We inspect power lines and search woodland from small vans, with two people to a crew. We want a small unmanned helicopter with a steerable day and thermal camera, and about 20 a year for our regional teams.

1. It must take off, land and turn on the spot inside a clear circle 2.5 m across.
2. With the blades off, it must fit a case 1.2 m long, 0.7 m wide and 0.9 m high. The crew refits the blades with hand tools.
3. Dry mass: 25 kg, so that two people can lift it.
4. It must hover for one hour fully loaded at sea level, in air up to 35 °C, with 10 % of its power in hand.
5. Payload: 1.5 kg of sensors. This includes our zoom camera (50 x 92 x 64 mm, with a 46 mm lens that stands out 16 mm) and our thermal camera (36 x 48 x 40 mm).
6. The view must swing 120° to each side, and from 20° above the horizon to straight down. It must follow at 60°/s with a level picture.
7. It lands on mown grass and on slopes up to 10°. A hard landing may put twice its flying weight on one foot.
8. It flies in dry weather only.
9. The crew readies it for the next flight with all covers on. Our vans supply 14.4 V at 10 A.
10. A person on the ground must be able to stop the drive even if the flight electronics fail. It carries red and green side lights.
11. Build cost: below 30,000 euros without cameras. Tooling for the whole product: below 10,000 euros.

The maker is a light-aircraft workshop with machining, woodworking, sheet metal, welding, laminating and printing. It has suppliers for castings, forgings, mouldings, extrusions, gears, engines and electronics.

The designer's answer:

**What an hour of hovering asks**

1. *Loads.* I budget 33 kg at take-off: 28.4 kg dry, 3.2 kg of fuel and the full 1.5 kg payload. That is 324 N of lift. A hard landing then puts 650 N on one foot.

2. *Petrol, not batteries.* Hover takes about 4.5 kW. At 0.2 kWh/kg, an hour would need some 22 kg of cells. A two-stroke burning about 0.5 kg/kWh runs 3.2 / (4.5 x 0.5) = 1.4 h on two 2.2 litre tanks.

**Two rotors on one mast**

3. *Layout.* A tail rotor must clear the main disc. Inside the 2.5 m turning circle its boom would reach some 1.2 m behind the mast, and with the nose ahead that overruns the 1.2 m case. Two opposed rotors cancel each other's torque without a boom, so the discs can be 2.2 m across.

4. *Power.* Ideal power is 324 N x 5.9 m/s = 1.9 kW. I add 0.5 kW because the lower disc works in the upper one's wash, and 2.1 kW for blade drag. The drive is rated at 42 N m and 1,200 rpm, which is 5.3 kW.

5. *Blades.* Laminate would be lighter, but it needs moulds, and each change of section needs new ones. I rout ash spars and add a cedar trailing strip. A 5 mm steel rod in the nose brings the centre of mass forward to about a quarter of the chord, against flutter. Each blade pulls about 3.4 kN (estimate). Its 6 mm shoulder screw works in double shear: 3,400 / 56.5 = 60 MPa.

6. *Heads.* Each 7075 hub carries three flapping steel spindles. A grip turns on each spindle in two radial bearings and one thrust bearing.

**Turning two shafts opposite ways**

7. *Gearing.* A toothed belt reduces 60:24. One 15-tooth bevel pinion then drives two facing 45-tooth gears, which therefore turn opposite ways. Together they reduce 7.5:1, from 9,000 to 1,200 rpm. A centrifugal clutch lets the engine start unloaded, and a freewheel lets the rotors run on if it stops.

8. *Shafts.* The lower rotor sits on a 25 mm tube and the upper one on a 12 mm shaft inside it, both of 42CrMo4. The inner shaft carries 21 N m at 66 MPa in its plain length, and more at the keyways, which leave 1.2 mm of wall. The peak there, with the rotor's bending, is still to be calculated. Its 6 mm bore passes the yaw rod.

**Steering both discs from below**

9. *Cyclic and collective.* Three servos move the lower swashplate, and rods carry its tilt to an upper one. A 12 mm horn gives 1.1 / 0.012 = 92 N continuously.

10. *Yaw.* A rod inside the inner shaft lifts the upper rotor's mixing levers. A 5 mm horn turning 19° lifts them 1.6 mm. The lever doubles that, and over a 32 mm pitch arm it gives about 6°.

**A frame that carries mast, engine and feet**

11. *Frame.* Two 3 mm 6061 plates stand 172 mm apart. Gear case, engine plate, decks and leg beams are screwed between them, and large windows save mass. The engine sits behind the mast to balance the camera ahead, and the tanks lie beside the mast so that burning fuel barely shifts the balance.

12. *Legs.* Three legs stand without rocking on rough ground. Each is a 40 x 2 mm tube. A hard landing on the toe bends it with 650 N x 184 mm / 2,160 mm³ = 55 MPa. The legs hold the ball's skin 103 mm off the floor. Legs 60 mm shorter would leave 43 mm, and the window frame would touch grass only some 30 mm high when it looks down.

13. *Cooling.* A hovering craft has no headwind, so a blower on the crankshaft feeds sheet baffles round both cylinders.

**Holding the picture level**

14. *Turret.* Two axes cannot keep a picture level while the craft banks, so there are three: pan, roll and tilt. Each has a direct-drive motor of 0.5 N m, because gear play would show in a zoomed picture. Ball and payload, 3.4 kg at about 80 mm radius, have 0.022 kg m² of inertia. Reaching 60°/s in 0.1 s takes 0.23 N m. Panning also swings the fork and bracket, some 0.05 kg m² by estimate, so it takes 0.2 s for 0.26 N m.

15. *Balance.* Brass weights centre the ball and fork. Payload that sits 10 mm off an axis costs 1.5 x 9.81 x 0.010 = 0.15 N m.

16. *Ball.* A 250 mm ball takes both cameras side by side, with the tilt motor in one flank. Rubber buffers hang the turret from the nose deck.

**Making twenty a year**

- The tooling limit rules out injection moulds, and casting patterns would hardly pay at twenty a year. Compound covers and turret housings are sintered in PA12.
- The side shells are too large and plain to justify sintering, so they are formed from ASA sheet. The tanks are rotationally moulded.
- Hubs, gear case and beams are milled from solid. Shafts and motor housings are turned. Frames and decks are laser-cut.
- Bought: engine, clutch, freewheel, belt, gears, bearings, servos, torque motors, cameras and electronics, apart from the power board.

**Cables and hoses**

- Looms run down each side and under the gear case. No wire crosses a rotor.
- Turret leads pass through the hollow motor shafts. With limited travel they need no slip rings, and a pin in an arc stops each axis.
- A filler valve, a charging socket and the master switch sit in the belly.

**Assembly and service**

1. Build the gearbox, shim its mesh and fill it with oil.
2. Stack servos, swashplates and heads up the mast.
3. Set the first side frame against the gear case. Add beams, rear leg, engine and decks and screw them all to it, then close with the second frame.
4. Fit the front legs and the tanks.
5. Fit the covers.
6. Bolt the turret's bracket to the pan drive in the nose deck, then add fork and ball, and trim the balance.
7. Fit each blade with one shoulder screw and one locknut.

**Check against the brief**

1. Circle: met in size, 2.2 m. Holding position within the 150 mm left all round is to be tested.
2. Case: met, about 1.00 x 0.57 x 0.86 m without blades. A 3 mm hex key and an 8 mm spanner remove them.
3. Dry mass: missed, 28.4 kg estimated. Nylon, wood and aluminium plate save tooling and cost mass. Lighter laminate needs moulds: will the buyer pay for them, or accept 14 kg for each of two people? Whether laminate saves the whole 3.4 kg must be added up first.
4. Hover: reserve likely missed at 35 °C, the rest to be tested. I estimate 1.4 h, with 15 % of the rated power in hand in cool air. At 35 °C thinner air takes about 6 % from the engine, so the reserve may fall just short of 10 %. In such heat the crew must fill only 3.4 of the 4.4 litres: 2.5 kg of fuel lasts 1.1 h, and 32.4 kg hovers on 4.43 of the 4.98 kW left, with 11 % in hand. That is only 0.05 kW to spare, and belt, gears, blower and generator are not yet counted; the electronics alone draw some 75 W. So the reserve likely falls short in heat, and the craft must get lighter or its engine stronger. Both margins rest on estimates, so consumption and hover power must be measured first. Cooling is to be tested too.
5. Payload: met for mass, since the budget carries 1.5 kg on top of the fitted cameras. Other sensors need their own fixings in the ball, and the balance trimmed again.
6. View: met in travel, 135° to each side and from 30° up to 105° down, at a rated 90°/s. From about 110° to the side, the front feet and legs block part of the view below the horizon. Feet further back would tip sooner, so I ask the buyer: may the craft turn the last 10° itself? Steadiness is to be tested.
7. Mown grass: met up to about 90 mm high, where the window frame begins to touch it when it looks down. Slope: met for standing. The mast stands 159 mm inside the line between feet, so with the centre of mass taken 460 mm up it tips at about 19°. Touching down nose uphill leaves some 84 mm under the ball, and is to be tested. Hard landing: to be tested. With the load on the toe, the worst front-beam screw takes about 4.9 kN, which presses on its hole in the 3 mm frame with 330 MPa. 6061-T6 yields there at some 350 MPa, so the screws must stand further apart or the frame be doubled.
8. Dry weather: met. The ball is unsealed.
9. Turnround: met, through the belly. One valve fills both tanks, and the socket takes the vans' 14.4 V at its rated 10 A. Two empty 3 Ah packs need at least 6 / 10 = 0.6 h.
10. Stop and lights: met. A receiver with its own radio link opens the ignition. The lights are fitted.
11. Cost: not costed, and nor is the tooling. All parts, and the moulds for side shells and tanks, must be priced before release. Stock gears, sintered covers and wooden blades serve it.

Weak spots I will test on a tether, once the first is cured:

- The flap stops alone don't keep the rotors apart. A lower blade fully up and an upper one fully down overlap by some 60 mm at the tips, so separation relies on rotor speed. The lower up-stops and upper down-stops must close by at least 5° together (1,076 mm x sin 5° = 94 mm, for the overlap and some 25 mm of blade at full pitch), plus what the blades and the upper shaft bend. What flapping the steering needs has to be worked out.
- The upper rotor, about 2 kg on a shaft with 63 N/mm of stiffness, sways near 28 Hz. The rotors turn at 20 Hz. I must first add the outer tube's give; if that brings the two close, the shaft needs more diameter or less overhang.
- The turret bounces on its deck near 17 Hz, before the buffers soften it. That is also close to the rotors' 20 Hz. The sum must be redone with the buffers, and their hardness or the deck's thickness changed to keep clear.

The model below still has the old stops. They hold up every flight.

design.py (build123d, millimetres) builds the pieces and their assembly, and ends with product, the parts list, where each made piece names the folder of its shop programs. Part 1 of 5:

FILE: design.py
"""Coaxial unmanned helicopter: two three-blade rotors, a petrol twin, three legs and a three-axis camera ball.

The mast stands on x = y = 0, the nose points to -y, and +x is port.
"""
from collections import defaultdict
from contextlib import contextmanager
from functools import cache
from math import acos, atan2, cos, degrees, hypot, pi, radians, sin, sqrt, tan

from build123d import *


# ---- Fuselage skin. Points are (half width, y, z), or (y, z) in the side view.
CORE_W = 91  # half width over cowls and belly
SKIN = 2
SHELL = 1.9  # wall of the side shells, drawn from 2.5 sheet
SEAM = 0.4
SEAM_Y, CHIN_Y, TAIL_Y, TAIL_Z = 35, -38, 298, 398  # where the covers meet
NOSE_Z = 355  # lower edge of the nose cowl
MAST_HOLE = 114
COWL_ROWS = [  # y, crown z, crease half width, crease z, flank half width at COWL_FOOT
    (-435, 413, 57, 402, 62), (-396, 432, 61, 417, 68), (-327, 461, 68, 440, 86), (-230, 489, 76, 463, 118), (-134, 502, 80, 478, 150),
    (-50, 503, 80, 481, 162), (42, 497, 79, 476, 180), (190, 477, 75, 463, 235), (300, 453, 72, 445, 262), (425, 410, 68, 405, 215)]
COWL_FOOT = 335
NOSE_PLANS = [(COWL_FOOT, -404, 50, -380, 56), (515, -432, 80, -408, 4)]  # z, tip y, corner half width, corner y, corner radius
NOSE_FLAT_Y = -256  # the sides are flat behind this
HUMP_FACETS = [
    [(0, 20, 513), (50, 20, 513), (0, 115, 508)], [(0, 115, 508), (50, 115, 508), (0, 235, 466)], [(0, 5, 513), (50, 5, 513), (0, -35, 490)],
    *[[(s * 54, 20, 513), (s * 46, 115, 508), (s * 70, 50, 480)] for s in (-1, 1)]]
KEEL = [(-212, 352), (-156, 272), (-132, 216), (-40, 188), (298, 188), (378, 250), (418, 330), (412, 440)]  # side view of the lower body
BELLY_Z = KEEL[3][1]
POD_FACETS = {
    "band": [(186, -175, 341), (186, 263, 338), (177, -160, 393)],
    "flank": [(186, -175, 341), (186, 263, 338), (162, 128, 202)],
    "brow": [(177, -160, 393), (186, -175, 341), (93, -218, 356)],
    "cheek": [(186, -175, 341), (165, -100, 222), (93, -210, 354)],
    "shoulder front": [(177, -160, 393), (93, -180, 428), (93, -20, 443)],
    "shoulder": [(177, -160, 393), (180, 262, 376), (93, 150, 441)],
    "shoulder rear": [(178, 262, 386), (93, 150, 441), (93, 338, 413)],
    "sole front": [(165, -100, 223), (93, -126, 222), (162, 70, 204)],
    "sole": [(162, 70, 205), (162, 258, 205), (93, 150, 201.5)],
    "heel": [(162, 259, 204), (170, 307, 246), (93, 292, 205)],
    "stern low": [(170, 307, 246), (179, 324, 300), (93, 366, 256)],
    "stern": [(182, 335, 330), (93, 400, 330), (93, 394, 395)]}
POD_INSIDE, POD_EDGE_R = (120, 50, 330), 6
POD_RIM = [(-253, 360), (-191, 440), (-126, 449), (30, 457), (170, 452), (338, 425), (408, 400), (414, 331), (374, 250), (297, 189), (-40, 189), (-131, 217), (-156, 273), (-213, 356)]
SCOOP = [(169, 110, 390), (106, 30, 436), (106, -42, 438), (168, -86, 398)]  # the dent in the shoulder
SCOOP_DEPTH = 7
INSET = [(252, 371), (-131, 385), (-160, 345), (-100, 269), (-1, 269), (14, 345), (256, 343)]
INSET_NOTCH = [(196, 340), (186, 357), (98, 358), (88, 340)]
INSET_T, INSET_DEPTH, INSET_GLUE = 0.5, 0.5, 0.2
VENT, VENT_PLAN, VENT_HOLES = (142, 351), [(49, -5.5), (42.5, 5.5)], range(104, 155, 10)  # the grille in the inset's notch
EXHAUST_Y, EXHAUST_Z, EXHAUST_BOSS_D, EXHAUST_BOSS_W, EXHAUST_HOLE = 356, 355, 84, 172, 56
EXHAUST_TRIM = (72, 44)  # a stainless ring screens the shell from the tailpipe
SHELL_SCREWS = [(-238, 371), (-126, 443), (22, 450), (170, 446), (326, 418), (388, 292), (262, 196), (130, 196), (10, 196)]
LEG_NOTCH, LEG_NOTCH_D, LEG_NOTCH_TOP = (111, -76), 82, 236
LAMP_Y, LAMP_Z = -62, 240
LAMP_SEAT_W, LAMP_SEAT_YS, LAMP_LEDGE_Z = 166.5, (-92, -46), 254  # the lamp stands upright in a recess of the flank, under a ledge
EYE_Z = 391  # forward camera

# ---- Rotors. A hub's origin is on the mast in the rotor plane; spindle, grip and horn count from the flap pin.
LOWER_Z, UPPER_Z = 540, 745
LOWER_AZIMUTH, UPPER_AZIMUTH = -48, -37
THIRDS = (0, 120, 240)
PRESS = 0.02  # what a hole for a dowel, or for a bearing that nothing else retains, is under size
SNUG = 0.01  # the same for a small or preloaded bearing (N6)
ROTOR_R, CHORD, THICKNESS, TRAILING_T, LEADING_Y = 1100, 70, 0.12, 1, 19
ROOT_T, ROOT_W, ROOT_TAIL, ROOT_NECK, FULL_CHORD_X = 14, 28, 20, 24, 85
ROOT_PLATE_T, ROOT_FLAT, ROOT_RAMP, ROOT_PINS = 2, 62, 110, (24, 46)  # bonded plates hand the 3.4 kN pull of a blade at 1,200 rpm to its bush
ROOT_CORE = ROOT_T - 2 * ROOT_PLATE_T
BUSH_D, BOLT_D, BOLT_SHOULDER, BOLT_HOLE = 10, 6, 25, 6.02  # blade bolts and flap pins are shoulder screws, ISO 7379
PITCH, DROOP, PRECONE = 5, 2, 2
TUBE_D, TUBE_BORE, SHAFT_D, SHAFT_BORE = 25, 20, 12, 6
HUB_H, HUB_CORE, HUB_ARM_W, HUB_ARM_R, FLAP_R = 28, 19, 26, 37, 24
SOCKET_D, SOCKET_BACK, FLAP_BUSH_D, FLAP_BUSH_L, FLAP_TRAVEL = 16, 5.5, 8, 6, (7.3, 7)  # the last is down and up from the socket's axis
HUB_NECK_D, HUB_NECK_L = 26, 30
# Each hub is keyed to its shaft, clamped by a cap, and held against its lift by a circlip. The sleeve over the lower hub and the flange under the upper one are the clamps.
HUB_CLAMPS = {"lower": (TUBE_D, 44, (14, 36), 16.5), "upper": (SHAFT_D, 32, (-44, -36), 10.5)}  # shaft, outside, heights, screws from the axis
CLAMP_GAP, CLAMP_EAR, CLAMP_POCKET = 1, 7, 7.5
MAST_KEYS = {TUBE_D: (4, 20, 1.5), SHAFT_D: (3, 25, 1.8)}  # DIN 6885: width, length, depth in the hollow shaft's wall
MAST_CLIPS = {TUBE_D: (23.9, 1.2, 31), SHAFT_D: (11.5, 1, 15.6)}  # DIN 471: groove, thickness, outside
DOG_D, DOG_L, DOG_SCREW_L = 2.5, 1.25, 6  # dog-point screws, ISO 4028 M4, clock the collars
GRIP_X, GRIP_W, GRIP_H, FORK_X, BOLT_X, GRIP_BEVEL = 16, 24, 26, 62, 103, 3
BLADE_TIP = ROTOR_R - FLAP_R - BOLT_X
# An ash spar, a cedar trailing strip and a steel rod in the nose put the centre of mass at a quarter of the chord, just ahead of the pitch axis
SPAR_Y, SPAR_LAP, SCARF_X, SCARF_ANGLE, BOND = -5, 4, 112, 60, 0.1
WEIGHT_D, NOSE_WEIGHT_Y, NOSE_WEIGHT_XS = 5, 13, (98, BLADE_TIP - 15)
TRIM_Y, TRIM_XS, TRIM_L = 5, (BLADE_TIP - 75, BLADE_TIP - 15), 30  # cut to the length that brings a rotor's three blades to one mass moment, within 0.2 g at the tip
GRIP_BEARINGS, THRUST_X, SPINDLE_END = (18, 39), 44.5, 49.5
HORN_Y, HORN_T, GRIP_SCREWS = 32, 8, (27, 35)
DAMPER_XS, DAMPER_SEAT_R, DAMPER_CORD = (6.5, 11), 5, 3.5
SPINDLE = [(0, -7.4), (2.7, -7.4), (5.6, -5.5), (7.3, -3), (7.9, -0.8), (7.9, 0.8), (7.3, 3), (6.3, 4.7), (6.3, DAMPER_XS[0]), (DAMPER_SEAT_R, DAMPER_XS[0]), (DAMPER_SEAT_R, DAMPER_XS[1]),
           (6.3, DAMPER_XS[1]), (6.3, 14.3), (5, 16), (5, GRIP_BEARINGS[0]), (4, GRIP_BEARINGS[0]), (4, SPINDLE_END - 0.5), (3.5, SPINDLE_END), (0, SPINDLE_END)]
SPINNER = [(24, -14), (42, -38)]  # radius and height of its top and rim

# ---- Controls. A swashplate's origin is the centre of its ball.
LOWER_SWASH_Z, UPPER_SWASH_Z = 474, 628
BALL_D, BALL_OFF, EYE_REACH, LINK_D, LINK_THREAD = 6, 4, 16, 4, 9
ARM_W, NEAR_R, FAR_R = 8, 31, 48  # arms of the rings, and the circles of their balls
# Cyclic phase: the lower pitch balls lead their blades by 62 deg and the upper rods theirs by 70, and the risers twist by 24. The sum is near
# twice the blades' flapping lag of some 80 deg, so both discs tilt the same way.
PITCH_AZIMUTH, RISER_AZIMUTHS, UPPER_ROD_AZIMUTH = 62, (82, 106), -70
RING_TOP, RING_BOTTOM, RING_BEARING_Z, RING_Z = -5.8, -16.6, -14, -12
RETAINER_T, RETAINER_GROOVE, RETAINER_W = 1.1, (1, 1.2), 2.6  # each bearing ring lies between a shoulder and a spiral retaining ring; depth and width of its groove
SCISSOR_ARM, SCISSOR_DROP, SCISSOR_T, SCISSOR_PIN, COLLAR_T = 19, 30, 5, 3, 8
TUBE_PIVOT_R, SHAFT_PIVOT_R, TOWER_PIVOT_R = 18, 12, 33
SCISSOR_AZIMUTHS = {"fixed": 90, "lower": 10, "middle": 166, "upper": -10}
LEVER_Z, LEVER_AZIMUTH, LEVER_R, LEVER_T, LEVER_ARM = 44, 8, 18, 5, 22  # above the upper hub
GUIDE_R, GUIDE_AZIMUTH = 10, 68
SERVO_AZIMUTHS, SERVO_HORN, SERVO_BALL_Z = (-90, 30, 150), 12, 20.6
SERVO_HOLES = [(x, y) for x in (-34.85, 14.65) for y in (-5, 5)]  # standard 40 x 20 servo, 49.5 x 10
TALL_BRACKET_H, LOW_BRACKET_H, BRACKET_T = 43, 20, 4
TALL_BRACKET_FEET, LOW_BRACKET_FEET = [(-7, -14), (7, -14)], [(-37, -12), (17, -12)]
YAW_BLOCK_Z, YAW_GUIDE_R, YAW_BALL, YAW_HORN = 281, 20, (0, 0.5, -7.5), 5  # the ball lies under the yaw rod; a short horn gives the servo its leverage
ROD_LENGTHS = {"Short rod": 25, "Pitch rod": 52, "Riser rod": 138, "Upper rod": 145, "Drop rod": 30, "Link stud": 17}

GEAR_Z, MODULE, CROWN_TEETH, PINION_TEETH, GEAR_FACE, CROWN_BACK, CROWN_HUB, CROWN_NOSE = 345, 2, 45, 15, 14, 22, 31, 2
CROWN_FRONTS, SHIM_T = {TUBE_D: 9, SHAFT_D: 3}, 0.5  # where each crown gear's hub begins; a shim behind each gear is chosen to set the backlash
FRAME_W, FRAME_T = 86, 3  # inner half width and thickness of the side frames
CASE_TOP, CASE_BOTTOM, CASE_DECK, CASE_D, CASE_BORE, CASE_REAR = 378, 317, 6, 104, 96, 58
# The gears dip in 70 ml of ISO VG 150 oil, filled through the breather's hole up to the level plug. The tower's flange and the threads that open into the case take sealant.
PLUG_D, OIL_LEVEL_Z, BREATHER, DRAIN_R = 8, 337, (44, -20), 33  # M8 x 1; the breather by radius and azimuth
PICKUP_Z, PICKUP_R = GEAR_Z + 16, 46.2  # the pickup's face stands 0.8 off the heels of the upper crown gear's teeth
CORD, CORD_GROOVE = 1.5, (1.15, 2)  # O-rings on the spigots; depth and width of their grooves
COVER_SEAL_Z, CARTRIDGE_SEAL_Y, SPACER_SEAL_Y, LIP_SEAL_W = 318.8, 54.5, 78, 7
RIB_Y, RIB_T, RIB_BOLTS, COVER_BOLT = 38, 10, (350, 370), 38
TOWER_D, TOWER_Z, TOWER_BEARINGS, TOWER_BOLT_R = 55, 376, (376, 422), 33
TOWER = [(23.5, 376.5), (24, 376), (27, 376), (27.5, 376.5), (27.5, 378), (38, 378), (38, 382), (28.5, 382), (27.5, 383), (27.5, 436.5), (27, 437), (20, 437), (20, 434), (23.5, 434)]
FOOT_BEARING_Z = GEAR_Z - CROWN_HUB - 8
COVER_FOOT, DRAIN_Z = 293, 309
CASE_COVER = [(14.49, COVER_FOOT), (24, COVER_FOOT), (24, DRAIN_Z), (40, DRAIN_Z), (42, 313), (57.5, 313), (57.5, 317), (48, 317), (48, 321.8), (47.5, 322.3), (45, 322.3), (45, 315.5), (12, 315.5),
              (12, 314), (13.99, 314), (13.99, 306), (14.7, 306), (14.7, 304.7), (13.99, 304.7), (13.99, COVER_FOOT + 0.5)]  # the lip over the bearing takes the upper rotor's lift
TUBE_ENDS, SHAFT_ENDS = (GEAR_Z + 1.5, 600), (292.5, UPPER_Z + 35)
MAST_NUTS = {TUBE_D: (1.5, 38, 7), SHAFT_D: (1, 22, 4)}  # KM5 and KM1 at the foot of each shaft take its rotor's lift: pitch, outside, height
SEAL_LAND_D, SEAL_LAND_Z = 10, 301
PINION_BEARINGS, CARTRIDGE_BOLT, PINION_PIN_Y = (57, 86), 18, 50.8
CARTRIDGE = [(14, 53.5), (14.5, 53), (17.5, 53), (18, 53.5), (18, 58), (31, 58), (31, 63), (18, 63), (18, 95.5), (17.5, 96), (11, 96), (11, 94), (14, 94), (14, 57), (14.7, 57), (14.7, 55.7), (14, 55.7)]
PULLEY_Y, PULLEY_W, BELT_W, BELT_PITCH, BIG_TEETH, SMALL_TEETH = 100, 29, 25, 5, 60, 24
DRIVE_D, DRIVE_KEY, DRIVE_KEY_DEPTH = 17, 5, 3  # crank nose and freewheel seat, with keys DIN 6885 5 x 5; the belt's 450 N bend the nose with 57 MPa
DRIVE_KEY_TOP = DRIVE_D / 2 - DRIVE_KEY_DEPTH + DRIVE_KEY + 0.3
PINION_SHAFT = [(0, 32), (5.5, 32), (6, 32.5), (6, 94), (8, 94), (8, 96.5), (10.5, 96.5), (10.5, PULLEY_Y), (DRIVE_D / 2, PULLEY_Y), (DRIVE_D / 2, 123.3), (DRIVE_D / 2 - 0.5, 123.8), (0, 123.8)]
FREEWHEEL_D, END_WASHER_T = 40, 2
CLUTCH_BEARINGS, CLUTCH_HUB_Y, CLUTCH_END_Y = (PULLEY_Y, 131.5), 137.5, 149.5
CRANK_Z = GEAR_Z - 77.2  # centres of a 375 mm belt
ENGINE_Y, ENGINE_PLATE_T, ENGINE_BOLT, CYLINDER_Y, CYLINDER_W = 188, 10, 27, 238, 58
ENGINE_PLATE_H, ENGINE_PLATE_BOLTS, ENGINE_TRAVEL = 126, (-40, 40), (-2, 7)  # down to tension the belt, up to change it
JACK_Y, JACK_Z, JACK_BOLT = ENGINE_Y - ENGINE_PLATE_T / 2, 346, 8  # a jack screw on each frame holds the engine plate down against the belt
FAN_Y, FAN_D, FAN_W, FAN_EYE, SHROUD_Y, SHROUD_BOLTS = 160, 110, 16, 94, 156, [(x, z) for x in (-72, 72) for z in (-54, 54)]
INTAKE_Z, INTAKE_D, WEB_ZS, WEB_LEAD = 346, 22, (193, 391), (69, 360)  # the shroud's web parts the cold bay from the hot one; a snorkel and the throttle lead pass it
SHEET_T, SHEET_R = 1, 1  # baffles and bulkheads
BAFFLE_XS, BAFFLE_H, BAFFLE_L, BAFFLE_STEP, BAFFLE_TAB, BAFFLE_SCREW = (36, 115), 35.5, 70, (84, 90, 9), 52, (76, 46)  # from the crankshaft and the engine plate's rear face
BULKHEAD, BULKHEAD_Y, BULKHEAD_FLANGE, BULKHEAD_SCREWS = [(91, 212), (158, 212), (181, 339), (174, 377), (91, 434)], 165, (12, 244, 336), [(172, 256), (172, 326)]  # flange: width, ends
THROTTLE_X, THROTTLE_Z = 30, 338
SILENCER_D, SILENCER_WALL, SILENCER_END_T, HEADER_D, HEADER_START, TAILPIPE_D, TAILPIPE_W = 64, 1, 2, 22, 47, 32, 189
PORT_BOLT, PORT_PAD_T, GASKET_T, HEADER_FLANGE_T, SILENCER_BAFFLE_W = 17, 10, 1, 3, 30  # the gasket is drawn as tightened
WRAP_T, WRAP_W, PIPE_WRAP_T, PIPE_WRAP_WS = 6, 70, 5, (84, 168)
SILENCER_BOLTS, SILENCER_GAP = [(-20, -38), (8, -42)], 6
EXHAUST_CAP = [(0, -18), (13.8, -18), (14.7, -16), (14.7, -12.4), (13.3, -12.4), (13.3, -9.6), (14.7, -9.6), (14.7, 0), (18, 0), (18, 5), (37.5, 5), (37.5, -16), (40, -16), (40, 6), (38, 8), (0, 8)]
EYE_LIFT, INSERT_D = 11, 5.6
STREAMER_L, STREAMER_W, STREAMER_DROP = 140, 30, 54

BAR, BAR_HOLE_X, DECK_T, NOSE_DECK_T = 12, 60, 3, 5
NOSE_DECK_TOP, LOW_DECK_Z, REAR_DECK_Z = 361, 218, 400
NOSE_BARS, LOW_BARS, REAR_BARS = (-202, -92), (16, 116), (143, 290)
CROSS_BARS = [*[(y, NOSE_DECK_TOP + BAR / 2) for y in NOSE_BARS], *[(y, LOW_DECK_Z - BAR / 2) for y in LOW_BARS], *[(y, REAR_DECK_Z - BAR / 2) for y in REAR_BARS]]
FRAME_OUTLINE = [(-247, 357), (-206, 355), (-152, 274), (-128, 226), (-118, 226), (-112, 242), (-38, 242), (-34, 190.5), (296, 190.5), (374, 251), (413, 330), (409, 395), (336, 422), (170, 451), (25, 455), (-126, 449), (-182, 432), (-246, 374)]
FRAME_WINDOWS = [[(-206, 382), (-96, 382), (-96, 433), (-172, 420)], [(-174, 350), (-96, 350), (-96, 272), (-120, 272)], [(-58, 386), (60, 386), (60, 438), (-58, 436)],
                 [(-58, 334), (-58, 272), (-20, 226), (60, 226), (60, 334)], [(100, 228), (152, 228), (152, 352), (100, 352)], [(100, 410), (270, 410), (160, 436), (100, 438)],
                 [(196, 224), (266, 224), (284, 270), (312, 290), (312, 374), (276, 390), (196, 390)]]
CHIN_SCREWS, TAIL_SCREWS = [(-168, 316), (-121, 256)], [(336, 252), (385, 382)]
TANK_YS, TANK_ZS, TANK_WS, TANK_R, TANK_WALL, PAD_T = (-104, 158), (252, 398), (95, 165), 22, 3, 4
SADDLE_YS, SADDLE_W, SADDLE_REACH, SADDLE_SCREWS = (-24, 130), 14, 143, (220, 362)
STRAP_YS, STRAP_SLOTS, STRAP_W, STRAP_T = (-74, 80), (268, 382), 16, 1
BATTERY, BATTERY_PLACES = (44, 110, 42), [(22, -26.5, 90), (-60, 62, 0)]  # x, y, turn
BOARD, BOARD_Y, BOARD_HOLES, BOARD_LIFT = (110, 64, 1.6), -262, (100, 54), 8
BOXES = {  # size, place on its deck
    "Autopilot": ((62, 70, 30), (-42, -148, NOSE_DECK_TOP + 10)), "Mission computer": ((62, 70, 36), (42, -148, NOSE_DECK_TOP)),
    "Engine controller": ((66, 58, 34), (-42, 190, REAR_DECK_Z + DECK_T)), "Charge regulator": ((56, 40, 26), (46, 177, REAR_DECK_Z + DECK_T)),
    "Radio modem": ((50, 32, 16), (-46, 260, REAR_DECK_Z + DECK_T)), "Satellite antenna": ((40, 40, 14), (12, 266, REAR_DECK_Z + DECK_T)),
    "Cut-off receiver": ((28, 22, 14), (53, 226, REAR_DECK_Z + DECK_T)), "Laser altimeter": ((36, 24, 30), (4, 84, LOW_DECK_Z + DECK_T))}
REAR_BOXES = ("Engine controller", "Charge regulator", "Radio modem", "Satellite antenna", "Cut-off receiver")
BOX_EAR, BOX_EAR_T, GROMMETS, HOSE_GROMMET = 5, 3, [(4.5, 186), (8, 212)], (8, 236)  # generator lead, plug leads, fuel hose
COMPASS, COMPASS_SCREWS = (-140, 366), [(-156, 366), (-124, 366)]  # outside the starboard frame, 0.3 m from generator and ignition
CLINCH = {3: (6.3, 1.5, 4.2), 4: (7.9, 2, 5.4)}  # self-clinching nuts: outside, height, hole
SWITCH_Z = 368
MASTER_SWITCH, FILLER, SERVICE_SOCKET, TANK_VENTS, AERIALS = (-18, 62), (-58, 131), (-50, -15), [(-76, 131), (76, 131)], {"Radio modem": (50, -20), "Cut-off receiver": (74, 34)}  # in the belly
LOOM_CLIP = (54, 85, 324)  # inner and outer half width, underside

# ---- Legs. Along a leg, lengths count down from the top face of its socket; a foot's origin is on the floor under that face.
FLOOR_Z = -60  # keeps the ball's window frame clear of mown grass; heights are drawn from 60 above the floor, and the whole craft is lifted onto it
LEG_Z, LEG_LEAN, FRONT_LEG, FRONT_SPLAY, REAR_LEG_Y = 228, 37.5, (108, -72), 45, 296
LEG_TUBE_D, LEG_WALL, LEG_TUBE_ENDS, SLEEVE_ENDS, SLEEVE_D = 40, 2, (46, 274), (88.2, 249.8), 46
LEG_SOCKET = [(0, -30), (28, -30), (28, 60), (26, 62), (26, 66), (22.5, 87), (21.5, 88), (20.55, 88), (20.05, 87.5), (20.05, 46), (15, 46), (15, 32), (0, 32)]
LEG_BOLT, BEAM_W, BEAM_T, BEAM_LUG = 12, 44, 12, 30
SHIN, HEEL_X, ANKLE_Z = 22.5, 150, 16  # the ankle's upper face from the axis, the reach of its heel, its underside
ANKLE_W, PAD_ENDS, PAD_W = 34, (264, 324), 19
FOOT_ENDS, FOOT_W, FOOT_H, SOLE_T = (136, 238), 50, 24, 3

# ---- Turret. Its origin is the centre of the ball, and its y points aft.
TURRET_Y, TURRET_Z, TURRET_PAN, ROLL_SLANT, SEAM_SLANT = -340, 168, 27, 10, 27
GLOBE_R, GLOBE_WALL, GLOBE_W, CHEEK_W, SHELF_Z = 125, 2.5, 84, 77, -40
DRUM_D, DRUM_ZS, BRACKET_W, BRACKET_WALL = 124, (135, 175), 45, 3
BRACKET_BEND, BRACKET_DEPTH, BRACKET_THROAT = 128, 48, [(134, 92), (82, 135)]
ROLL_Y, FORK_H, FORK_PLAN = 140, 64, [(70, 140), (108, 122), (116, 30), (85, 30)]
SIDE_CAP_R, SIDE_CAP_W, LID_R, LID_W, LID_TOP, CAP_PAD_W = 90, 85, 50, 116, 124, 92
BEZEL, BEZEL_Z, BEZEL_Y = (128, 92), -8, -124
WINDOWS = {"Day": (12, -2, 54), "Thermal": (-38, -20, 28)}  # x, z, glass diameter
GLOBE_SCREW_R, GLOBE_SCREW_ANGLES = 83, (-50, 50)
CAMERA_SCREWS = {"Day": [(12, -66), (12, -16)], "Thermal": [(-38, -68), (-38, -50)], "Gimbal": [(-18, 42), (24, 42)]}  # inside of the ball
AXIS_FACE, AXIS_BOLT_R, AXIS_OUT_R, AXIS_CAP_R, AXIS_BEARINGS, READER_R = 6, 26, 16, 32.5, (6, 33), 26  # a gimbal axis, from its output face
AXIS_SHAFT = [(6.5, 0), (21.5, 0), (22, 0.5), (22, 5), (11.5, 5), (11.5, 6), (10, 6), (10, 44.2), (9.2, 45), (6.5, 45), (6, 44.5), (6, 0.5)]
STACK_ZS, WINDING_H, WINDING_RS = (17, 27), 4.5, (22.8, 28.2)  # frameless torque motor 60 x 10, bore 33
ROTOR_HUB = [(10.32, 13), (11.7, 13), (11.7, 15), (18, 15), (18, 17), (16.48, 17), (16.48, 26.5), (15.98, 27), (11.7, 27), (11.7, 33), (10.32, 33), (10.02, 32.7), (10.02, 13.3)]
WINDING_ROOM = (21.8, 29.2, 11.5)  # radii and floor of the groove in the housing
AXIS_HOUSING = [(16.5, 6), (34.5, 6), (35, 6.5), (35, 34), (30.5, 34), (30, 33.5), (30, 17), (29.2, 17), (29.2, 14), (14.5, 14), (14.5, 13), (16 - SNUG / 2, 13), (16 - SNUG / 2, 6.5)]
AXIS_CAP = [(14.5, 31.5), (19, 31.5), (19, 32.5), (29.48, 32.5), (29.98, 33), (29.98, 34), (35, 34), (35, 36.5), (34.5, 37), (19, 37), (19, 40), (16.5, 40), (16 - SNUG / 2, 39.5), (16 - SNUG / 2, 33), (14.5, 33)]
IDLER_BOLT_R = 17
STOP_R, STOP_PIN, STOP_DEPTH, STOP_SLOT = 26, (4, 16), 5, 4.8  # a pin in each axis housing runs in an arc, which ends 1 deg outside the range
TURRET_RANGES = {"pan": (-135, 135), "roll": (-30, 30), "tilt": (-30, 105)}
CRADLE_D, CRADLE_T, BUFFER, BUFFERS = 76, 4, 15, [(46, -354), (48, -312)]  # the turret hangs on four rubber buffers
FINGERS, FINGER_W, CATCH, CATCH_ANGLE = (-15, 90, 195), 16, 0.4, 35  # a lid comes off with 40 to 70 N
SIDE_SNAP, BRACKET_SNAP = (LID_R - 4.5, 14, 2.2), (36, 10, 1.9)  # radius of a lid's hole, depth of its catches, thickness of its fingers
# Two brass weights bring the ball's centre of mass onto the tilt axis, and that of ball and fork onto the roll axis, and washers trim the first
WEIGHT_WAY, WEIGHT_SEAT, BALL_WEIGHT, TRIM_WASHERS, FORK_WEIGHT = (45, 86, 39), 113, (48, 20), 2, (48, 9.5)
CAMERA_FRONTS = {"Day": -82, "Thermal": -84, "Gimbal": 22}
IDLER_STUB = [(6, 75), (9.5, 75), (10, 75.5), (10, 82), (11.5, 82), (11.5, CAP_PAD_W), (22, CAP_PAD_W), (22, 95), (6, 95)]

# ---- Ball bearings: bore, outside, width
BEARINGS = {"623": (3, 10, 4), "688": (8, 16, 5), "6001": (12, 28, 8), "6005": (25, 47, 12), "6801": (12, 21, 5), "6803": (17, 26, 5), "6804": (20, 32, 7), "6808": (40, 52, 7), "6810": (50, 65, 7)}


# ---- Modelling helpers; those without a result work on the piece that is being built.
CUT, HERE = Mode.SUBTRACT, Location()
UP, DOWN, PORT, STARBOARD, FORE, AFT = (0, 0, 1), (0, 0, -1), (1, 0, 0), (-1, 0, 0), (0, -1, 0), (0, 1, 0)


def polar(r, angle, z=0):
    return Vector(r * cos(radians(angle)), r * sin(radians(angle)), z)


def rod(start, end, d, mode=Mode.ADD):
    """A cylinder from one point to another."""
    way = Vector(end) - Vector(start)
    add(Solid.make_cylinder(d / 2, way.length, Plane(start, z_dir=way)), mode=mode)


def bore(start, end, d):
    rod(start, end, d, CUT)


def block(xs, ys, zs, r=0, mode=Mode.ADD):
    """A box between the given limits, its upright edges rounded to r."""
    (x0, x1), (y0, y1), (z0, z1) = sorted(xs), sorted(ys), sorted(zs)
    box = Solid.make_box(x1 - x0, y1 - y0, z1 - z0, Plane((x0, y0, z0)))
    add(box.fillet(r, box.edges().filter_by(Axis.Z)) if r else box, mode=mode)


def outline(points, r=0, grow=0):
    """A closed sketch through the points, its corners rounded to r."""
    if sum(a[0] * b[1] - a[1] * b[0] for a, b in zip(points, [*points[1:], points[0]])) < 0:
        points = points[::-1]
    with BuildSketch() as sketch:
        Polygon(*points, align=None)
        if grow:
            offset(amount=grow, kind=Kind.INTERSECTION)
        if r:
            fillet(sketch.vertices(), r)
    return sketch.sketch


def slab(sketch, plane, start, end, mode=Mode.ADD):
    """Extrudes a sketch from start to end along the plane's normal."""
    extrude(plane.offset(start) * sketch, amount=end - start, dir=plane.z_dir, mode=mode)


def lathe(profile, mode=Mode.ADD, plane=Plane.XY):
    """Revolves (radius, height) points about the plane's normal."""
    revolve(plane * (Plane.XZ * outline(profile)), Axis(plane.origin, plane.z_dir), mode=mode)


def ring(outer, inner, z0, z1, edge=0):
    """Profile of a plain ring, its four edges chamfered."""
    a, b, c = inner / 2, outer / 2, edge
    if not c:
        return [(a, z0), (b, z0), (b, z1), (a, z1)]
    return [(a + c, z0), (b - c, z0), (b, z0 + c), (b, z1 - c), (b - c, z1), (a + c, z1), (a, z1 - c), (a, z0 + c)]


def facet(points, inside):
    """The plane through three points, its normal pointing away from inside."""
    a, b, c = map(Vector, points)
    normal = (b - a).cross(c - a).normalized()
    return Plane(a, z_dir=normal if normal.dot(a - Vector(inside)) > 0 else -normal)


def faceted(planes, xs, ys, zs):
    """What the planes leave of a box."""
    with BuildPart() as body:
        block(xs, ys, zs)
        for plane in planes:
            split(bisect_by=plane, keep=Keep.BOTTOM)
    return body.part


def mirrored(part):
    with BuildPart() as other:
        add(part)
        mirror(about=Plane.YZ, mode=Mode.REPLACE)
    return other.part


def frame(origin, z_dir, x_dir=None):
    return Location(Plane(origin, x_dir=x_dir, z_dir=z_dir))


def spot(place, x=0, y=0, z=0):
    return (place * Pos(x, y, z)).position


def heading(place, x=0, y=0, z=1):
    return (spot(place, x, y, z) - place.position).normalized()


def blended(sketch, r):
    """The sketch with its inside corners rounded to r, as a cutter leaves them."""
    grown = sketch.face().outer_wire().offset_2d(r, Kind.ARC)
    return Sketch([Face(grown.offset_2d(-r, Kind.ARC))])


def sector(profile, first, last, place=HERE, mode=Mode.ADD):
    """Revolves (radius, height) points about a place's z axis, from one azimuth to another."""
    revolve(place * Rot(0, 0, first) * (Plane.XZ * outline(profile)), Axis(place.position, heading(place)), last - first, mode=mode)


def elbow(start, end, a, b):
    """A quarter bend of sheet about the line from start to end, from direction a round to b."""
    start, end, a = Vector(start), Vector(end), Vector(a)
    section = Face(Wire.make_polygon([start + a * SHEET_R, end + a * SHEET_R, end + a * (SHEET_R + SHEET_T), start + a * (SHEET_R + SHEET_T)]))
    revolve(section, Axis(start, a.cross(Vector(b))), 90)


def cord_groove(r, z):
    """The groove for an O-ring in a spigot of radius r, from z on."""
    depth, width = CORD_GROOVE
    lathe(ring(2 * r + 2, 2 * (r - depth), z, z + width), CUT)


# ---- Fuselage covers
def nose_plan(z, tip, corner_w, corner_y, r, inset):
    w, side = corner_w - inset, CORE_W - inset
    with BuildSketch(Plane.XY.offset(z)) as plan:
        with BuildLine():
            ThreePointArc((-w, corner_y + inset), (0, tip + inset), (w, corner_y + inset))
            Polyline((w, corner_y + inset), (side, NOSE_FLAT_Y), (side, 430), (-side, 430), (-side, NOSE_FLAT_Y), (-w, corner_y + inset))
        make_face()
        fillet(plan.vertices().sort_by(Axis.Y)[:2], r - inset / 2)
    return plan.sketch


@cache
def cowl_body(inset=0):
    """The whole black top as one solid, or the room inside it."""
    with BuildPart() as hump:
        add(faceted([facet(f, (0, 100, 450)).offset(-inset) for f in HUMP_FACETS], (-76 + inset, 76 - inset), (-60, 270), (452 - inset, 530)))
    with BuildPart() as body:
        for y, crown, crease_w, crease_z, foot_w in COWL_ROWS:
            lean = hypot(1, (foot_w - crease_w) / (crease_z - COWL_FOOT))
            w, z, foot = crease_w - inset * 0.6, crease_z - inset * 1.1, foot_w - inset * lean
            with BuildSketch(Plane.XZ.offset(-y)):
                with BuildLine():
                    ThreePointArc((-w, z), (0, crown - inset * 1.1), (w, z))
                    Polyline((w, z), (foot, COWL_FOOT + 5 - inset), (-foot, COWL_FOOT + 5 - inset), (-w, z))
                make_face()
        loft()
        loft([nose_plan(*plan, inset) for plan in NOSE_PLANS], ruled=True, mode=Mode.INTERSECT)
        add(hump.part)
    return body.part


def keel_view(inset=0):
    """Side view of the body behind the nose, open to the top."""
    return outline([(-440, 352), *KEEL, (412, 560), (-440, 560)], grow=-inset)


def cowl_shell(y0, y1):
    with BuildPart() as cowl:
        add(cowl_body())
        slab(keel_view(), Plane.YZ, -100, 100, Mode.INTERSECT)
        with BuildPart(mode=CUT):
            add(cowl_body(SKIN))
            slab(keel_view(SKIN), Plane.YZ, -100, 100, Mode.INTERSECT)
        skirt = [(-440, NOSE_Z), (-228, NOSE_Z), (-214, 384), (-180, 420), (-126, 432), (30, 438), (170, 434), (330, 408), (360, TAIL_Z), (430, TAIL_Z), (430, 550), (-440, 550)]
        slab(outline(skirt), Plane.YZ, -100, 100, Mode.INTERSECT)
        block((-100, 100), (y0, y1), (300, 550), mode=Mode.INTERSECT)
        bore((0, 0, 470), (0, 0, 530), MAST_HOLE)
        for y, z in SHELL_SCREWS[:5]:
            bore((-100, y, z), (100, y, z), 3.4)
    return cowl.part


NOSE_LIE = Rot(40, 40, 90)  # how the nose cowl lies across the powder bed


def make_nose_cowl():
    with BuildPart() as cowl:
        add(cowl_shell(-440, SEAM_Y - SEAM / 2))
        bore((0, -440, EYE_Z), (0, -400, EYE_Z), 12.2)
        block((0.1 - MAST_HOLE / 2, MAST_HOLE / 2 - 0.1), (0, SEAM_Y), (470, 530), mode=CUT)
    with BuildPart() as lying:
        add(NOSE_LIE * cowl.part)
    return lying.part


def make_rear_cowl():
    with BuildPart() as cowl:
        add(cowl_shell(SEAM_Y + SEAM / 2, 430))
    return cowl.part


def pod_plane(name, inset=0):
    return facet(POD_FACETS[name], POD_INSIDE).offset(-inset)


def side_wedge(inset):
    """All that lies inboard of the two side facets."""
    return faceted([pod_plane("band", inset), pod_plane("flank", inset)], (100, 220), (-260, 340), (230, 430))


def inset_seat(name, other, inset):
    """The hollow for the inset in one side facet, with a ramp round it, as far as the crease to the other."""
    floor = pod_plane(name, INSET_DEPTH + inset)
    corners = [tuple(floor.to_local_coords(floor.intersect(Axis((0, y, z), (1, 0, 0)))))[:2] for y, z in INSET]
    with BuildPart() as hollow:
        loft([floor.offset(rise) * outline(corners, 4, 1 + 4 * rise) for rise in (0, 2 * INSET_DEPTH)], ruled=True)
        split(bisect_by=Plane(POD_FACETS[name][0], z_dir=floor.z_dir - pod_plane(other).z_dir))
    return hollow.part


def lamp_recess(inset):
    front, rear = LAMP_SEAT_YS
    walls = [(LAMP_Y, LAMP_Z, STARBOARD), (LAMP_Y, LAMP_LEDGE_Z, (-1, 0, 1.5)), (front, LAMP_Z, (-2, -1, 0)), (rear, LAMP_Z, (-2, 1, 0))]
    return faceted([Plane((LAMP_SEAT_W, y, z), z_dir=normal).offset(inset) for y, z, normal in walls], (150, 175), (front - 30, rear + 30), (LAMP_Z - 25, LAMP_LEDGE_Z + 15))


@cache
def pod_body(inset, exhaust):
    """The port pod as one solid, or the room inside it."""
    core = faceted([pod_plane(name, POD_EDGE_R) for name in POD_FACETS], (70, 220), (-300, 450), (150, 500))
    top = pod_plane("shoulder")
    rim = [top.from_local_coords(Vector(*tuple(top.to_local_coords(Vector(p)))[:2])) for p in SCOOP]
    deepest = rim[1] * 0.35 + rim[3] * 0.45 + rim[2] * 0.2 - top.z_dir * SCOOP_DEPTH
    above = deepest + top.z_dir * 30
    dent = faceted([facet((a, b, deepest), above).offset(inset) for a, b in zip(rim, rim[1:] + rim[:1])], (100, 185), (-150, 150), (370, 470))
    with BuildPart() as pod:
        add(core)
        offset(amount=POD_EDGE_R - inset, kind=Kind.ARC)
        if exhaust:
            with BuildPart() as boss:
                r, top = EXHAUST_BOSS_D / 2 - inset, EXHAUST_BOSS_W - inset
                lathe([(0, 70), (r + 8, 70), (r, top), (0, top)], plane=Plane((0, EXHAUST_Y, EXHAUST_Z), z_dir=(1, 0, 0)))
                fillet(boss.edges().sort_by(Axis.X)[-1], 5 - inset)
            r += 1.4 * inset
            lathe([(0, top), (r - 0.5, top), (r + 19, top + 20), (0, top + 20)], CUT, Plane((0, EXHAUST_Y, EXHAUST_Z), z_dir=(1, 0, 0)))
        for name, other in (("band", "flank"), ("flank", "band")):
            add(inset_seat(name, other, inset), mode=CUT)
        slab(outline(INSET, 4, 0.5), Plane.YZ, POD_FACETS["band"][0][0] - 1 - inset, 200, CUT)  # relief under the inset's fold
        add(dent, mode=CUT)
        add(lamp_recess(inset), mode=CUT)
    return pod.part


def lamp_plane():
    return Plane((LAMP_SEAT_W, LAMP_Y, LAMP_Z), z_dir=PORT)


def vent_plane():
    """The floor of the inset's hollow, at the middle of the grille."""
    floor = pod_plane("band", INSET_DEPTH)
    return Plane(floor.intersect(Axis((0, *VENT), (1, 0, 0))), x_dir=Vector(0, 1, 0).project_to_plane(floor), z_dir=floor.z_dir)


def shell_rim(exhaust):
    with BuildSketch() as rim:
        add(outline(POD_RIM, 5))
        if exhaust:
            with Locations((EXHAUST_Y, EXHAUST_Z)):
                Circle(EXHAUST_BOSS_D / 2 + 10)
    return blended(rim.sketch, 11)


def side_shell(exhaust):
    """Drawn on the port side."""
    with BuildPart() as shell:
        add(pod_body(0, exhaust))
        block((0, CORE_W), (-400, 500), (100, 600), mode=CUT)
        slab(shell_rim(exhaust), Plane.YZ, CORE_W, CORE_W + SHELL)
        add(pod_body(SHELL, exhaust), mode=CUT)
        bore((*LEG_NOTCH, 180), (*LEG_NOTCH, LEG_NOTCH_TOP), LEG_NOTCH_D)
        for y, z in SHELL_SCREWS:
            bore((CORE_W, y, z), (CORE_W + SHELL, y, z), 3.4)
        bore(lamp_plane().offset(1).origin, lamp_plane().offset(-4).origin, 10.2)
        for y in VENT_HOLES:
            bore(*[vent_plane().from_local_coords((y - VENT[0], 0, z)) for z in (1, -4)], 8)
        if exhaust:
            bore((EXHAUST_BOSS_W - 5, EXHAUST_Y, EXHAUST_Z), (200, EXHAUST_Y, EXHAUST_Z), EXHAUST_HOLE)
    return shell.part


def make_port_shell():
    return side_shell(False)


def make_starboard_shell():
    return mirrored(side_shell(True))


def make_port_inset():
    with BuildPart() as inset:
        slab(outline(INSET, 4), Plane.YZ, 140, 200)
        slab(outline(INSET_NOTCH), Plane.YZ, 140, 200, CUT)
        add(side_wedge(INSET_DEPTH - INSET_GLUE - INSET_T), mode=Mode.INTERSECT)
        add(side_wedge(INSET_DEPTH - INSET_GLUE), mode=CUT)
    return inset.part


def make_starboard_inset():
    return mirrored(make_port_inset())


def make_vent_grille():
    with BuildPart() as grille:
        with BuildSketch():
            add(outline(sided(VENT_PLAN), 1))
            with GridLocations(4, 4, 21, 2):
                Circle(1.5, mode=CUT)
        extrude(amount=INSET_T)
    return grille.part


def make_exhaust_trim():
    return turned(ring(*EXHAUST_TRIM, 0, SHEET_T))


def hull_shell(zone, skirt, screws):
    """A strip of the lower body within a zone of the side view: floor, and a skirt up each side."""
    with BuildPart() as hull:
        slab(keel_view(), Plane.YZ, -CORE_W, CORE_W)
        slab(keel_view(SKIN), Plane.YZ, SKIN - CORE_W, CORE_W - SKIN, CUT)
        slab(keel_view(skirt), Plane.YZ, -CORE_W, CORE_W, CUT)
        slab(outline(zone), Plane.YZ, -CORE_W, CORE_W, Mode.INTERSECT)
        for y, z in screws:
            bore((-CORE_W, y, z), (CORE_W, y, z), 3.4)
    return hull.part


def make_chin():
    """The underside of the nose, with the ring round the pan axis, and the front wall."""
    top = NOSE_Z - SEAM
    with BuildPart() as floor:
        add(cowl_body())
        block((-100, 100), (-440, KEEL[0][0]), (KEEL[0][1], top), mode=Mode.INTERSECT)
    with BuildPart() as chin:
        add(hull_shell([(KEEL[0][0], 150), (CHIN_Y - SEAM, 150), (CHIN_Y - SEAM, top), (KEEL[0][0], top)], 32, CHIN_SCREWS))
        add(floor.part)
        lathe([(0, 352), (57, 352), (55, 345), (0, 345)], plane=Plane((0, TURRET_Y, 0), x_dir=(1, 0, 0)))
        bore((0, TURRET_Y, 340), (0, TURRET_Y, 360), CRADLE_D + 4)
        for side in (-1, 1):
            block((side * 70, side * 95), (-122, 0), (150, 246), mode=CUT)
        for x in range(-50, 51, 20):  # air inlet
            block((x - 5, x + 5), (-112, -56), (180, 220), 4, CUT)
    return chin.part


def make_belly():
    with BuildPart() as belly:
        add(hull_shell([(CHIN_Y, 150), (TAIL_Y - SEAM, 150), (TAIL_Y - SEAM, 230), (CHIN_Y, 230)], 16, SHELL_SCREWS[6:]))
        x, y, _ = BOXES["Laser altimeter"][1]
        block((x - 15, x + 15), (y - 9, y + 9), (180, 200), 4, CUT)
        block((-31, 31), (REAR_LEG_Y - 14, 320), (180, 200), 4, CUT)
        for centre, d in ((FILLER, 10.4), (SERVICE_SOCKET, 12.4), *[(p, 6.4) for p in (MASTER_SWITCH, *TANK_VENTS, *AERIALS.values())]):
            bore((*centre, 180), (*centre, 200), d)
    return belly.part


def make_tail():
    with BuildPart() as tail:
        add(hull_shell([(TAIL_Y, 150), (430, 150), (430, TAIL_Z - SEAM), (TAIL_Y, TAIL_Z - SEAM)], 36, [*TAIL_SCREWS, SHELL_SCREWS[5]]))
        block((-31, 31), (280, 358), (170, 238), 4, CUT)
        bore((-100, EXHAUST_Y, EXHAUST_Z), (100, EXHAUST_Y, EXHAUST_Z), EXHAUST_HOLE)
        for z in range(262, 323, 12):  # air outlet
            block((-64, 64), (370, 430), (z - 3.5, z + 3.5), mode=CUT)
        bore(switch_plane().offset(1).origin, switch_plane().offset(-4).origin, 6.4)
    return tail.part


def switch_plane():
    (y0, z0), (y1, z1) = KEEL[-2:]
    return Plane((0, y0 + (y1 - y0) * (SWITCH_Z - z0) / (z1 - z0), SWITCH_Z), x_dir=(1, 0, 0), z_dir=(0, z1 - z0, y0 - y1))


def make_nose_trim():
    """The winged surround of the forward camera."""
    wing = [(0, 18), (26, 16), (36, 3), (21, -2), (13, -16), (0, -19)]
    with BuildPart() as trim:
        slab(outline(wing[1:-1] + [(-x, z) for x, z in wing[-2:0:-1]], 2.5), Plane.XZ.shift_origin((0, 0, EYE_Z)), 395, 425)
        with Locations((0, -419 + 110, EYE_Z)):
            Cylinder(110, 60, mode=Mode.INTERSECT)
        add(cowl_body(), mode=CUT)
        lathe([(0, 405), (6, 405), (6, 415), (12, 420), (0, 420)], CUT, Plane((0, 0, EYE_Z), z_dir=(0, -1, 0)))
    return trim.part


# ---- Rotor heads
def airfoil():
    """NACA 0012 in the YZ plane, its trailing edge left thick enough to cut."""
    def half(u):
        return 5 * THICKNESS * CHORD * (0.2969 * sqrt(u) - 0.126 * u - 0.3516 * u ** 2 + 0.2843 * u ** 3 - 0.1036 * u ** 4) + u * TRAILING_T / 2
    top = [(LEADING_Y - u * CHORD, half(u)) for u in ((1 - cos(pi * k / 14)) / 2 for k in range(15))]
    with BuildSketch() as section:
        with BuildLine():
            Spline(*top[::-1], *[(y, -z) for y, z in top[1:]])
            Line(top[-1], (top[-1][0], -top[-1][1]))
        make_face()
    return section.sketch


def blade_plan():
    root = ROOT_W / 2
    return [(-ROOT_TAIL, -root), (ROOT_NECK, -root), (FULL_CHORD_X, LEADING_Y - CHORD - 1), (BLADE_TIP, LEADING_Y - CHORD - 1), (BLADE_TIP, LEADING_Y + 1), (FULL_CHORD_X + 10, LEADING_Y + 1),
            (ROOT_NECK, root), (-ROOT_TAIL, root)]


def blade_form():
    """The whole blade as one solid, without its root plates."""
    with BuildPart() as blade:
        slab(airfoil(), Plane.YZ, -ROOT_TAIL, BLADE_TIP)
        side = [(-ROOT_TAIL, ROOT_CORE / 2), (ROOT_FLAT, ROOT_CORE / 2), (ROOT_RAMP, 0.3)]
        slab(outline(side + [(x, -z) for x, z in side[::-1]]), Plane.XZ, -CHORD, CHORD)
        slab(outline(blade_plan()), Plane.XY, -ROOT_T, ROOT_T, Mode.INTERSECT)
    return blade.part


def scarf_x(y):
    return SCARF_X + (y - LEADING_Y + CHORD) * tan(radians(SCARF_ANGLE))


def strip_plan(y, grow=0):
    """What the trailing strip covers, up to y."""
    rear = LEADING_Y - CHORD - 5
    return outline([(scarf_x(rear), rear), (BLADE_TIP + 10, rear), (BLADE_TIP + 10, y), (scarf_x(y), y)], grow=grow)


def groove_plan(xs, y, width):
    with BuildSketch() as plan:
        with Locations((sum(xs) / 2, y)):
            SlotCenterToCenter(xs[1] - xs[0], width)
    return plan.sketch


WEIGHT_GROOVES = [(NOSE_WEIGHT_XS, NOSE_WEIGHT_Y), (TRIM_XS, TRIM_Y)]


def make_blade():
    """Root and spar; the origin is the bolt. The section is symmetric, so the upper rotor takes the same blade turned over."""
    with BuildPart() as blade:
        add(blade_form())
        slab(strip_plan(SPAR_Y), Plane.XY, -ROOT_T, 0, CUT)
        slab(strip_plan(SPAR_Y + SPAR_LAP), Plane.XY, 0, ROOT_T, CUT)
        for xs, y in WEIGHT_GROOVES:  # closed at the tip, so that no weight can fly out
            with BuildPart(mode=CUT) as groove:
                slab(groove_plan(xs, y, WEIGHT_D + BOND), Plane.XY, -(WEIGHT_D + BOND) / 2, ROOT_T)
                fillet(groove.edges().group_by(Axis.Z)[0], WEIGHT_D / 2)
        bore((0, 0, -ROOT_T), (0, 0, ROOT_T), BUSH_D + BOND)
        for x in ROOT_PINS:
            bore((x, 0, -ROOT_T), (x, 0, ROOT_T), 4 + BOND)
    return blade.part


def make_trailing_strip():
    """Lapped and scarfed to the spar."""
    with BuildPart() as strip:
        slab(strip_plan(SPAR_Y, -BOND), Plane.XY, -ROOT_T, BOND)
        slab(strip_plan(SPAR_Y + SPAR_LAP, -BOND), Plane.XY, BOND, ROOT_T)
        slab(airfoil(), Plane.YZ, 0, BLADE_TIP, Mode.INTERSECT)
    return strip.part


def weight_rod(length):
    with BuildPart() as weight:
        rod((0, 0, 0), (0, 0, length), WEIGHT_D)
    return weight.part


def make_nose_weight():
    return weight_rod(NOSE_WEIGHT_XS[1] - NOSE_WEIGHT_XS[0])


def make_trim_weight():
    return weight_rod(TRIM_L)


def groove_filler(xs, y):
    """Closes a weight's groove flush with the blade's face."""
    with BuildPart() as filler:
        slab(groove_plan(xs, y, WEIGHT_D + BOND / 2), Plane.XY, WEIGHT_D / 4, ROOT_T)
        slab(airfoil(), Plane.YZ, 0, BLADE_TIP, Mode.INTERSECT)
        bore((0, y, 0), (BLADE_TIP, y, 0), WEIGHT_D + BOND / 2)
    return filler.part


def make_root_plate():
    with BuildPart() as plate:
        with BuildSketch() as plan:
            Polygon((-ROOT_TAIL, -ROOT_W / 2), (ROOT_FLAT - 2, -ROOT_W / 2), (ROOT_FLAT - 2, ROOT_W / 2), (-ROOT_TAIL, ROOT_W / 2), align=None)
            fillet(plan.vertices().group_by(Axis.X)[-1], 10)
            Circle((BUSH_D + 0.02) / 2, mode=CUT)
            with Locations(*[(x, 0) for x in ROOT_PINS]):
                Circle((4 - PRESS) / 2, mode=CUT)
        extrude(amount=ROOT_PLATE_T)
    return plate.part


BLADE_BUSH = [(BOLT_HOLE / 2, -ROOT_T / 2), *ring(BUSH_D, BOLT_HOLE, -ROOT_T / 2, ROOT_T / 2, 0.3)[1:5], (BOLT_HOLE / 2, ROOT_T / 2)]


def make_blade_bush():
    return turned(BLADE_BUSH)


def star(core, arm_w, arm_r):
    """Three arms on a core whose flats lie between them."""
    root = (core - arm_w / 2 * sin(radians(60))) / cos(radians(60))
    arm = [Vector(root, -arm_w / 2), Vector(arm_r, -arm_w / 2), Vector(arm_r, arm_w / 2), Vector(root, arm_w / 2)]
    return blended(outline([tuple(p.rotate(Axis.Z, a))[:2] for a in THIRDS for p in arm], 4), 6.5)


def seat(d, mouth, floor, lead=0.5):
    """A bore on the z axis with a lead-in at its mouth."""
    way = 1 if mouth > floor else -1
    lathe([(0, floor), (d / 2, floor), (d / 2, mouth - way * lead), (d / 2 + lead, mouth), (0, mouth)], CUT)

def hub_arms():
    slab(star(HUB_CORE, HUB_ARM_W, HUB_ARM_R), Plane.XY, -HUB_H / 2, HUB_H / 2)
    r = SOCKET_D / 2
    for angle in THIRDS:
        flap = Rot(0, 0, angle) * Pos(FLAP_R, 0, 0) * Rot(0, -PRECONE, 0)
        lathe([(0, -SOCKET_BACK - r / tan(radians(59))), (r, -SOCKET_BACK), (r, HUB_ARM_R - FLAP_R + 2), (0, HUB_ARM_R - FLAP_R + 2)], CUT, Plane(flap * Rot(0, 90, 0)))
        bore(spot(flap, 0, -HUB_ARM_W / 2), spot(flap, 0, HUB_ARM_W / 2), BOLT_HOLE)


def clamp_screws(name):
    """Where the axes of a clamp's screws cross its split; the cap lies toward +x."""
    _, _, zs, offset = HUB_CLAMPS[name]
    return [Vector(0, y, sum(zs) / 2) for y in (-offset, offset)]


def clamp_half(name):
    """The hub's side of its clamp."""
    _, d, zs, _ = HUB_CLAMPS[name]
    with BuildPart() as half:
        rod((0, 0, zs[0]), (0, 0, zs[1]), d)
        block((-HUB_CORE, -CLAMP_GAP / 2), (-d, d), zs, mode=Mode.INTERSECT)
        for p in clamp_screws(name):
            bore(p, p - Vector(d, 0, 0), 4)
    return half.part


def key_top(shaft_d):
    """How far the keyway of a hub or gear reaches from the axis."""
    width, _, depth = MAST_KEYS[shaft_d]
    return shaft_d / 2 - depth + width + 0.1


def keyed(part, shaft_d):
    """With a keyway right through, toward -x."""
    width = MAST_KEYS[shaft_d][0]
    with BuildPart() as piece:
        add(part)
        block((-key_top(shaft_d), 0), (-width / 2, width / 2), (-60, 60), mode=CUT)
    return piece.part


def plain_lower_hub():
    with BuildPart() as hub:
        hub_arms()
        add(clamp_half("lower"))
        seat(TUBE_D + 0.02, -HUB_H / 2, HUB_CLAMPS["lower"][2][1])
        for angle in THIRDS:
            bore(polar(17, angle + 30, -HUB_H / 2), polar(17, angle + 30, -HUB_H / 2 + 8), 2.5)
    return hub.part


def make_lower_hub():
    return keyed(plain_lower_hub(), TUBE_D)


def plain_upper_hub():
    foot, flange = HUB_CLAMPS["upper"][2]
    with BuildPart() as hub:
        rod((0, 0, flange), (0, 0, 0), HUB_NECK_D)
        hub_arms()
        add(clamp_half("upper"))
        bore((0, 0, foot), (0, 0, HUB_H / 2), SHAFT_D + 0.02)
        bore(polar(GUIDE_R, GUIDE_AZIMUTH, HUB_H / 2), polar(GUIDE_R, GUIDE_AZIMUTH, HUB_H / 2 - 9), 3 - PRESS)
    return hub.part


def make_upper_hub():
    return keyed(plain_upper_hub(), SHAFT_D)


def hub_cap(name):
    shaft_d, d, (z0, z1), offset = HUB_CLAMPS[name]
    with BuildPart() as cap:
        with BuildSketch(mode=Mode.PRIVATE) as plan:
            Circle(d / 2)
            with Locations((CLAMP_GAP / 2, 0)):
                Rectangle(d, d, align=(Align.MIN, Align.CENTER), mode=Mode.INTERSECT)
            if name == "upper":  # too low for pockets
                with Locations(*[(CLAMP_EAR + d / 2, side * (offset - 5.5 + d / 2)) for side in (-1, 1)]):
                    RectangleRounded(d, d, 1.8, mode=CUT)
            Circle(shaft_d / 2, mode=CUT)
        slab(plan.sketch, Plane.XY, z0 + 0.2, z1 - 0.2)
        for p in clamp_screws(name):
            bore(p, p + Vector(d, 0, 0), 4.3)
            if name == "lower":
                with BuildSketch(Plane.YZ.offset(CLAMP_EAR)):
                    with Locations((1.5 * p.Y, p.Z)):
                        SlotCenterToCenter(offset, CLAMP_POCKET)
                extrude(amount=d, mode=CUT)
    return cap.part


def make_lower_hub_cap():
    return hub_cap("lower")


def make_upper_hub_cap():
    return hub_cap("upper")


def make_spinner():
    (top_r, top), (rim_r, rim) = SPINNER
    with BuildPart() as spinner:
        lathe([(13, top), (top_r, top), (rim_r, rim), (rim_r - 2, rim), (top_r - 1, top - 2), (13, top - 2)])
        for angle in THIRDS:
            bore(polar(17, angle + 30, top), polar(17, angle + 30, top - 3), 2.9)
            slab(Rot(0, 0, angle) * outline([(12, 21), (28, 21), (28, 50), (12, 50)], 4), Plane.XY, rim, top - 3, CUT)
        slab(Rot(0, 0, SCISSOR_AZIMUTHS["lower"]) * outline([(28, -8), (45, -8), (45, 8), (28, 8)]), Plane.XY, rim, top - 4, CUT)
        block((-key_top(TUBE_D) - 0.5, 0), (-3, 3), (top - 2, top), mode=CUT)  # passes the hub's key
    return spinner.part


def make_spindle():
    with BuildPart() as spindle:
        lathe(SPINDLE)
        bore((0, -SOCKET_D / 2, 0), (0, SOCKET_D / 2, 0), FLAP_BUSH_D)
        bore((0, 0, SPINDLE_END), (0, 0, SPINDLE_END - 14), 5)
    return spindle.part


def make_grip():
    w, h, c = GRIP_W / 2, GRIP_H / 2, GRIP_BEVEL
    with BuildPart() as grip:
        with BuildSketch() as plan:
            Polygon((GRIP_X, -w), (BOLT_X, -w), (BOLT_X, w), (GRIP_X, w), align=None)
            with Locations((BOLT_X, 0)):
                Circle(w)
        extrude(amount=h, both=True)
        slab(outline([(w, h - c), (w - c, h), (c - w, h), (-w, h - c), (-w, c - h), (c - w, -h), (w - c, -h), (w, c - h)]), Plane.YZ, 0, 130, Mode.INTERSECT)
        horn = [(BALL_OFF, HORN_Y + 4), (BALL_OFF, HORN_Y - 4), (GRIP_X, HORN_Y - 14), (GRIP_X, 0), (FORK_X - 10, 0), (FORK_X - 10, w), (GRIP_X + 17, w), (BALL_OFF + 9, HORN_Y + 4)]
        slab(blended(outline(horn), 5.5), Plane.XY, -HORN_T / 2, HORN_T / 2)
        slab(outline([(FORK_X, -ROOT_T / 2), (140, -ROOT_T / 2), (140, ROOT_T / 2), (FORK_X, ROOT_T / 2)], 5.5), Plane.XZ, -w, w, CUT)
        bore((GRIP_BEARINGS[0], 0, 0), (130, 0, 0), BEARINGS["688"][1])
        bore((GRIP_X, 0, 0), (GRIP_BEARINGS[0], 0, 0), 12)
        bore((BOLT_X, 0, -h), (BOLT_X, 0, h), BOLT_HOLE)
        bore((BALL_OFF, HORN_Y, 0), (BALL_OFF + 7, HORN_Y, 0), 2.5)
        for x in GRIP_SCREWS:  # oil holes, which screws close
            bore((x, 0, 0), (x, -w, 0), 3)
    return grip.part


def turned(profile):
    with BuildPart() as piece:
        lathe(profile)
    return piece.part


GRIP_SPACER, SPACER_WAIST = ring(15.9, 11.5, GRIP_BEARINGS[0] + 5, GRIP_BEARINGS[1], 0.3), (14.7, GRIP_SCREWS[0] - 2, GRIP_SCREWS[1] + 2)


def make_grip_spacer():
    """Its waist clears the tips of the grip's screws."""
    with BuildPart() as spacer:
        lathe(GRIP_SPACER)
        lathe(ring(17, *SPACER_WAIST), CUT)
    return spacer.part


# ---- Swashplates, scissors and links
def ring_plate(r, arms, z0, z1):
    """A disc with arms, given as (azimuth, ball radius)."""
    with BuildSketch(mode=Mode.PRIVATE) as plan:
        Circle(r)
        for angle, ball_r in arms:
            if ball_r - BALL_OFF > r:
                with Locations(Rot(0, 0, angle)):
                    Rectangle(ball_r - BALL_OFF, ARM_W, align=(Align.MIN, Align.CENTER))
    slab(blended(plan.sketch, 2.5), Plane.XY, z0, z1)


def ball_threads(arms, z, depth=7):
    for angle, ball_r in arms:
        bore(polar(ball_r - BALL_OFF + 0.5, angle, z), polar(ball_r - BALL_OFF - depth, angle, z), 2.5)


def retainer_groove(d, way):
    """Under a bearing ring's seat of diameter d; way is 1 in a bore and -1 on a spigot."""
    depth, width = RETAINER_GROOVE
    lathe(ring(*sorted((d - way, d + 2 * way * depth), reverse=True), RING_BEARING_Z - width, RING_BEARING_Z), CUT)


def outer_seat(size):
    _, d, width = BEARINGS[size]
    seat(d - PRESS, RING_BOTTOM, RING_BEARING_Z + width)
    bore((0, 0, RING_BOTTOM), (0, 0, RING_TOP), d - 4)
    retainer_groove(d, 1)


def inner_spigot(size, shoulder):
    d, _, width = BEARINGS[size]
    r, top = (d + PRESS) / 2, RING_BEARING_Z + width
    lathe([(0, -4), (shoulder, -4), (shoulder, top), (r, top), (r, RING_BOTTOM + 0.5), (r - 0.5, RING_BOTTOM), (0, RING_BOTTOM)])
    retainer_groove(d, -1)
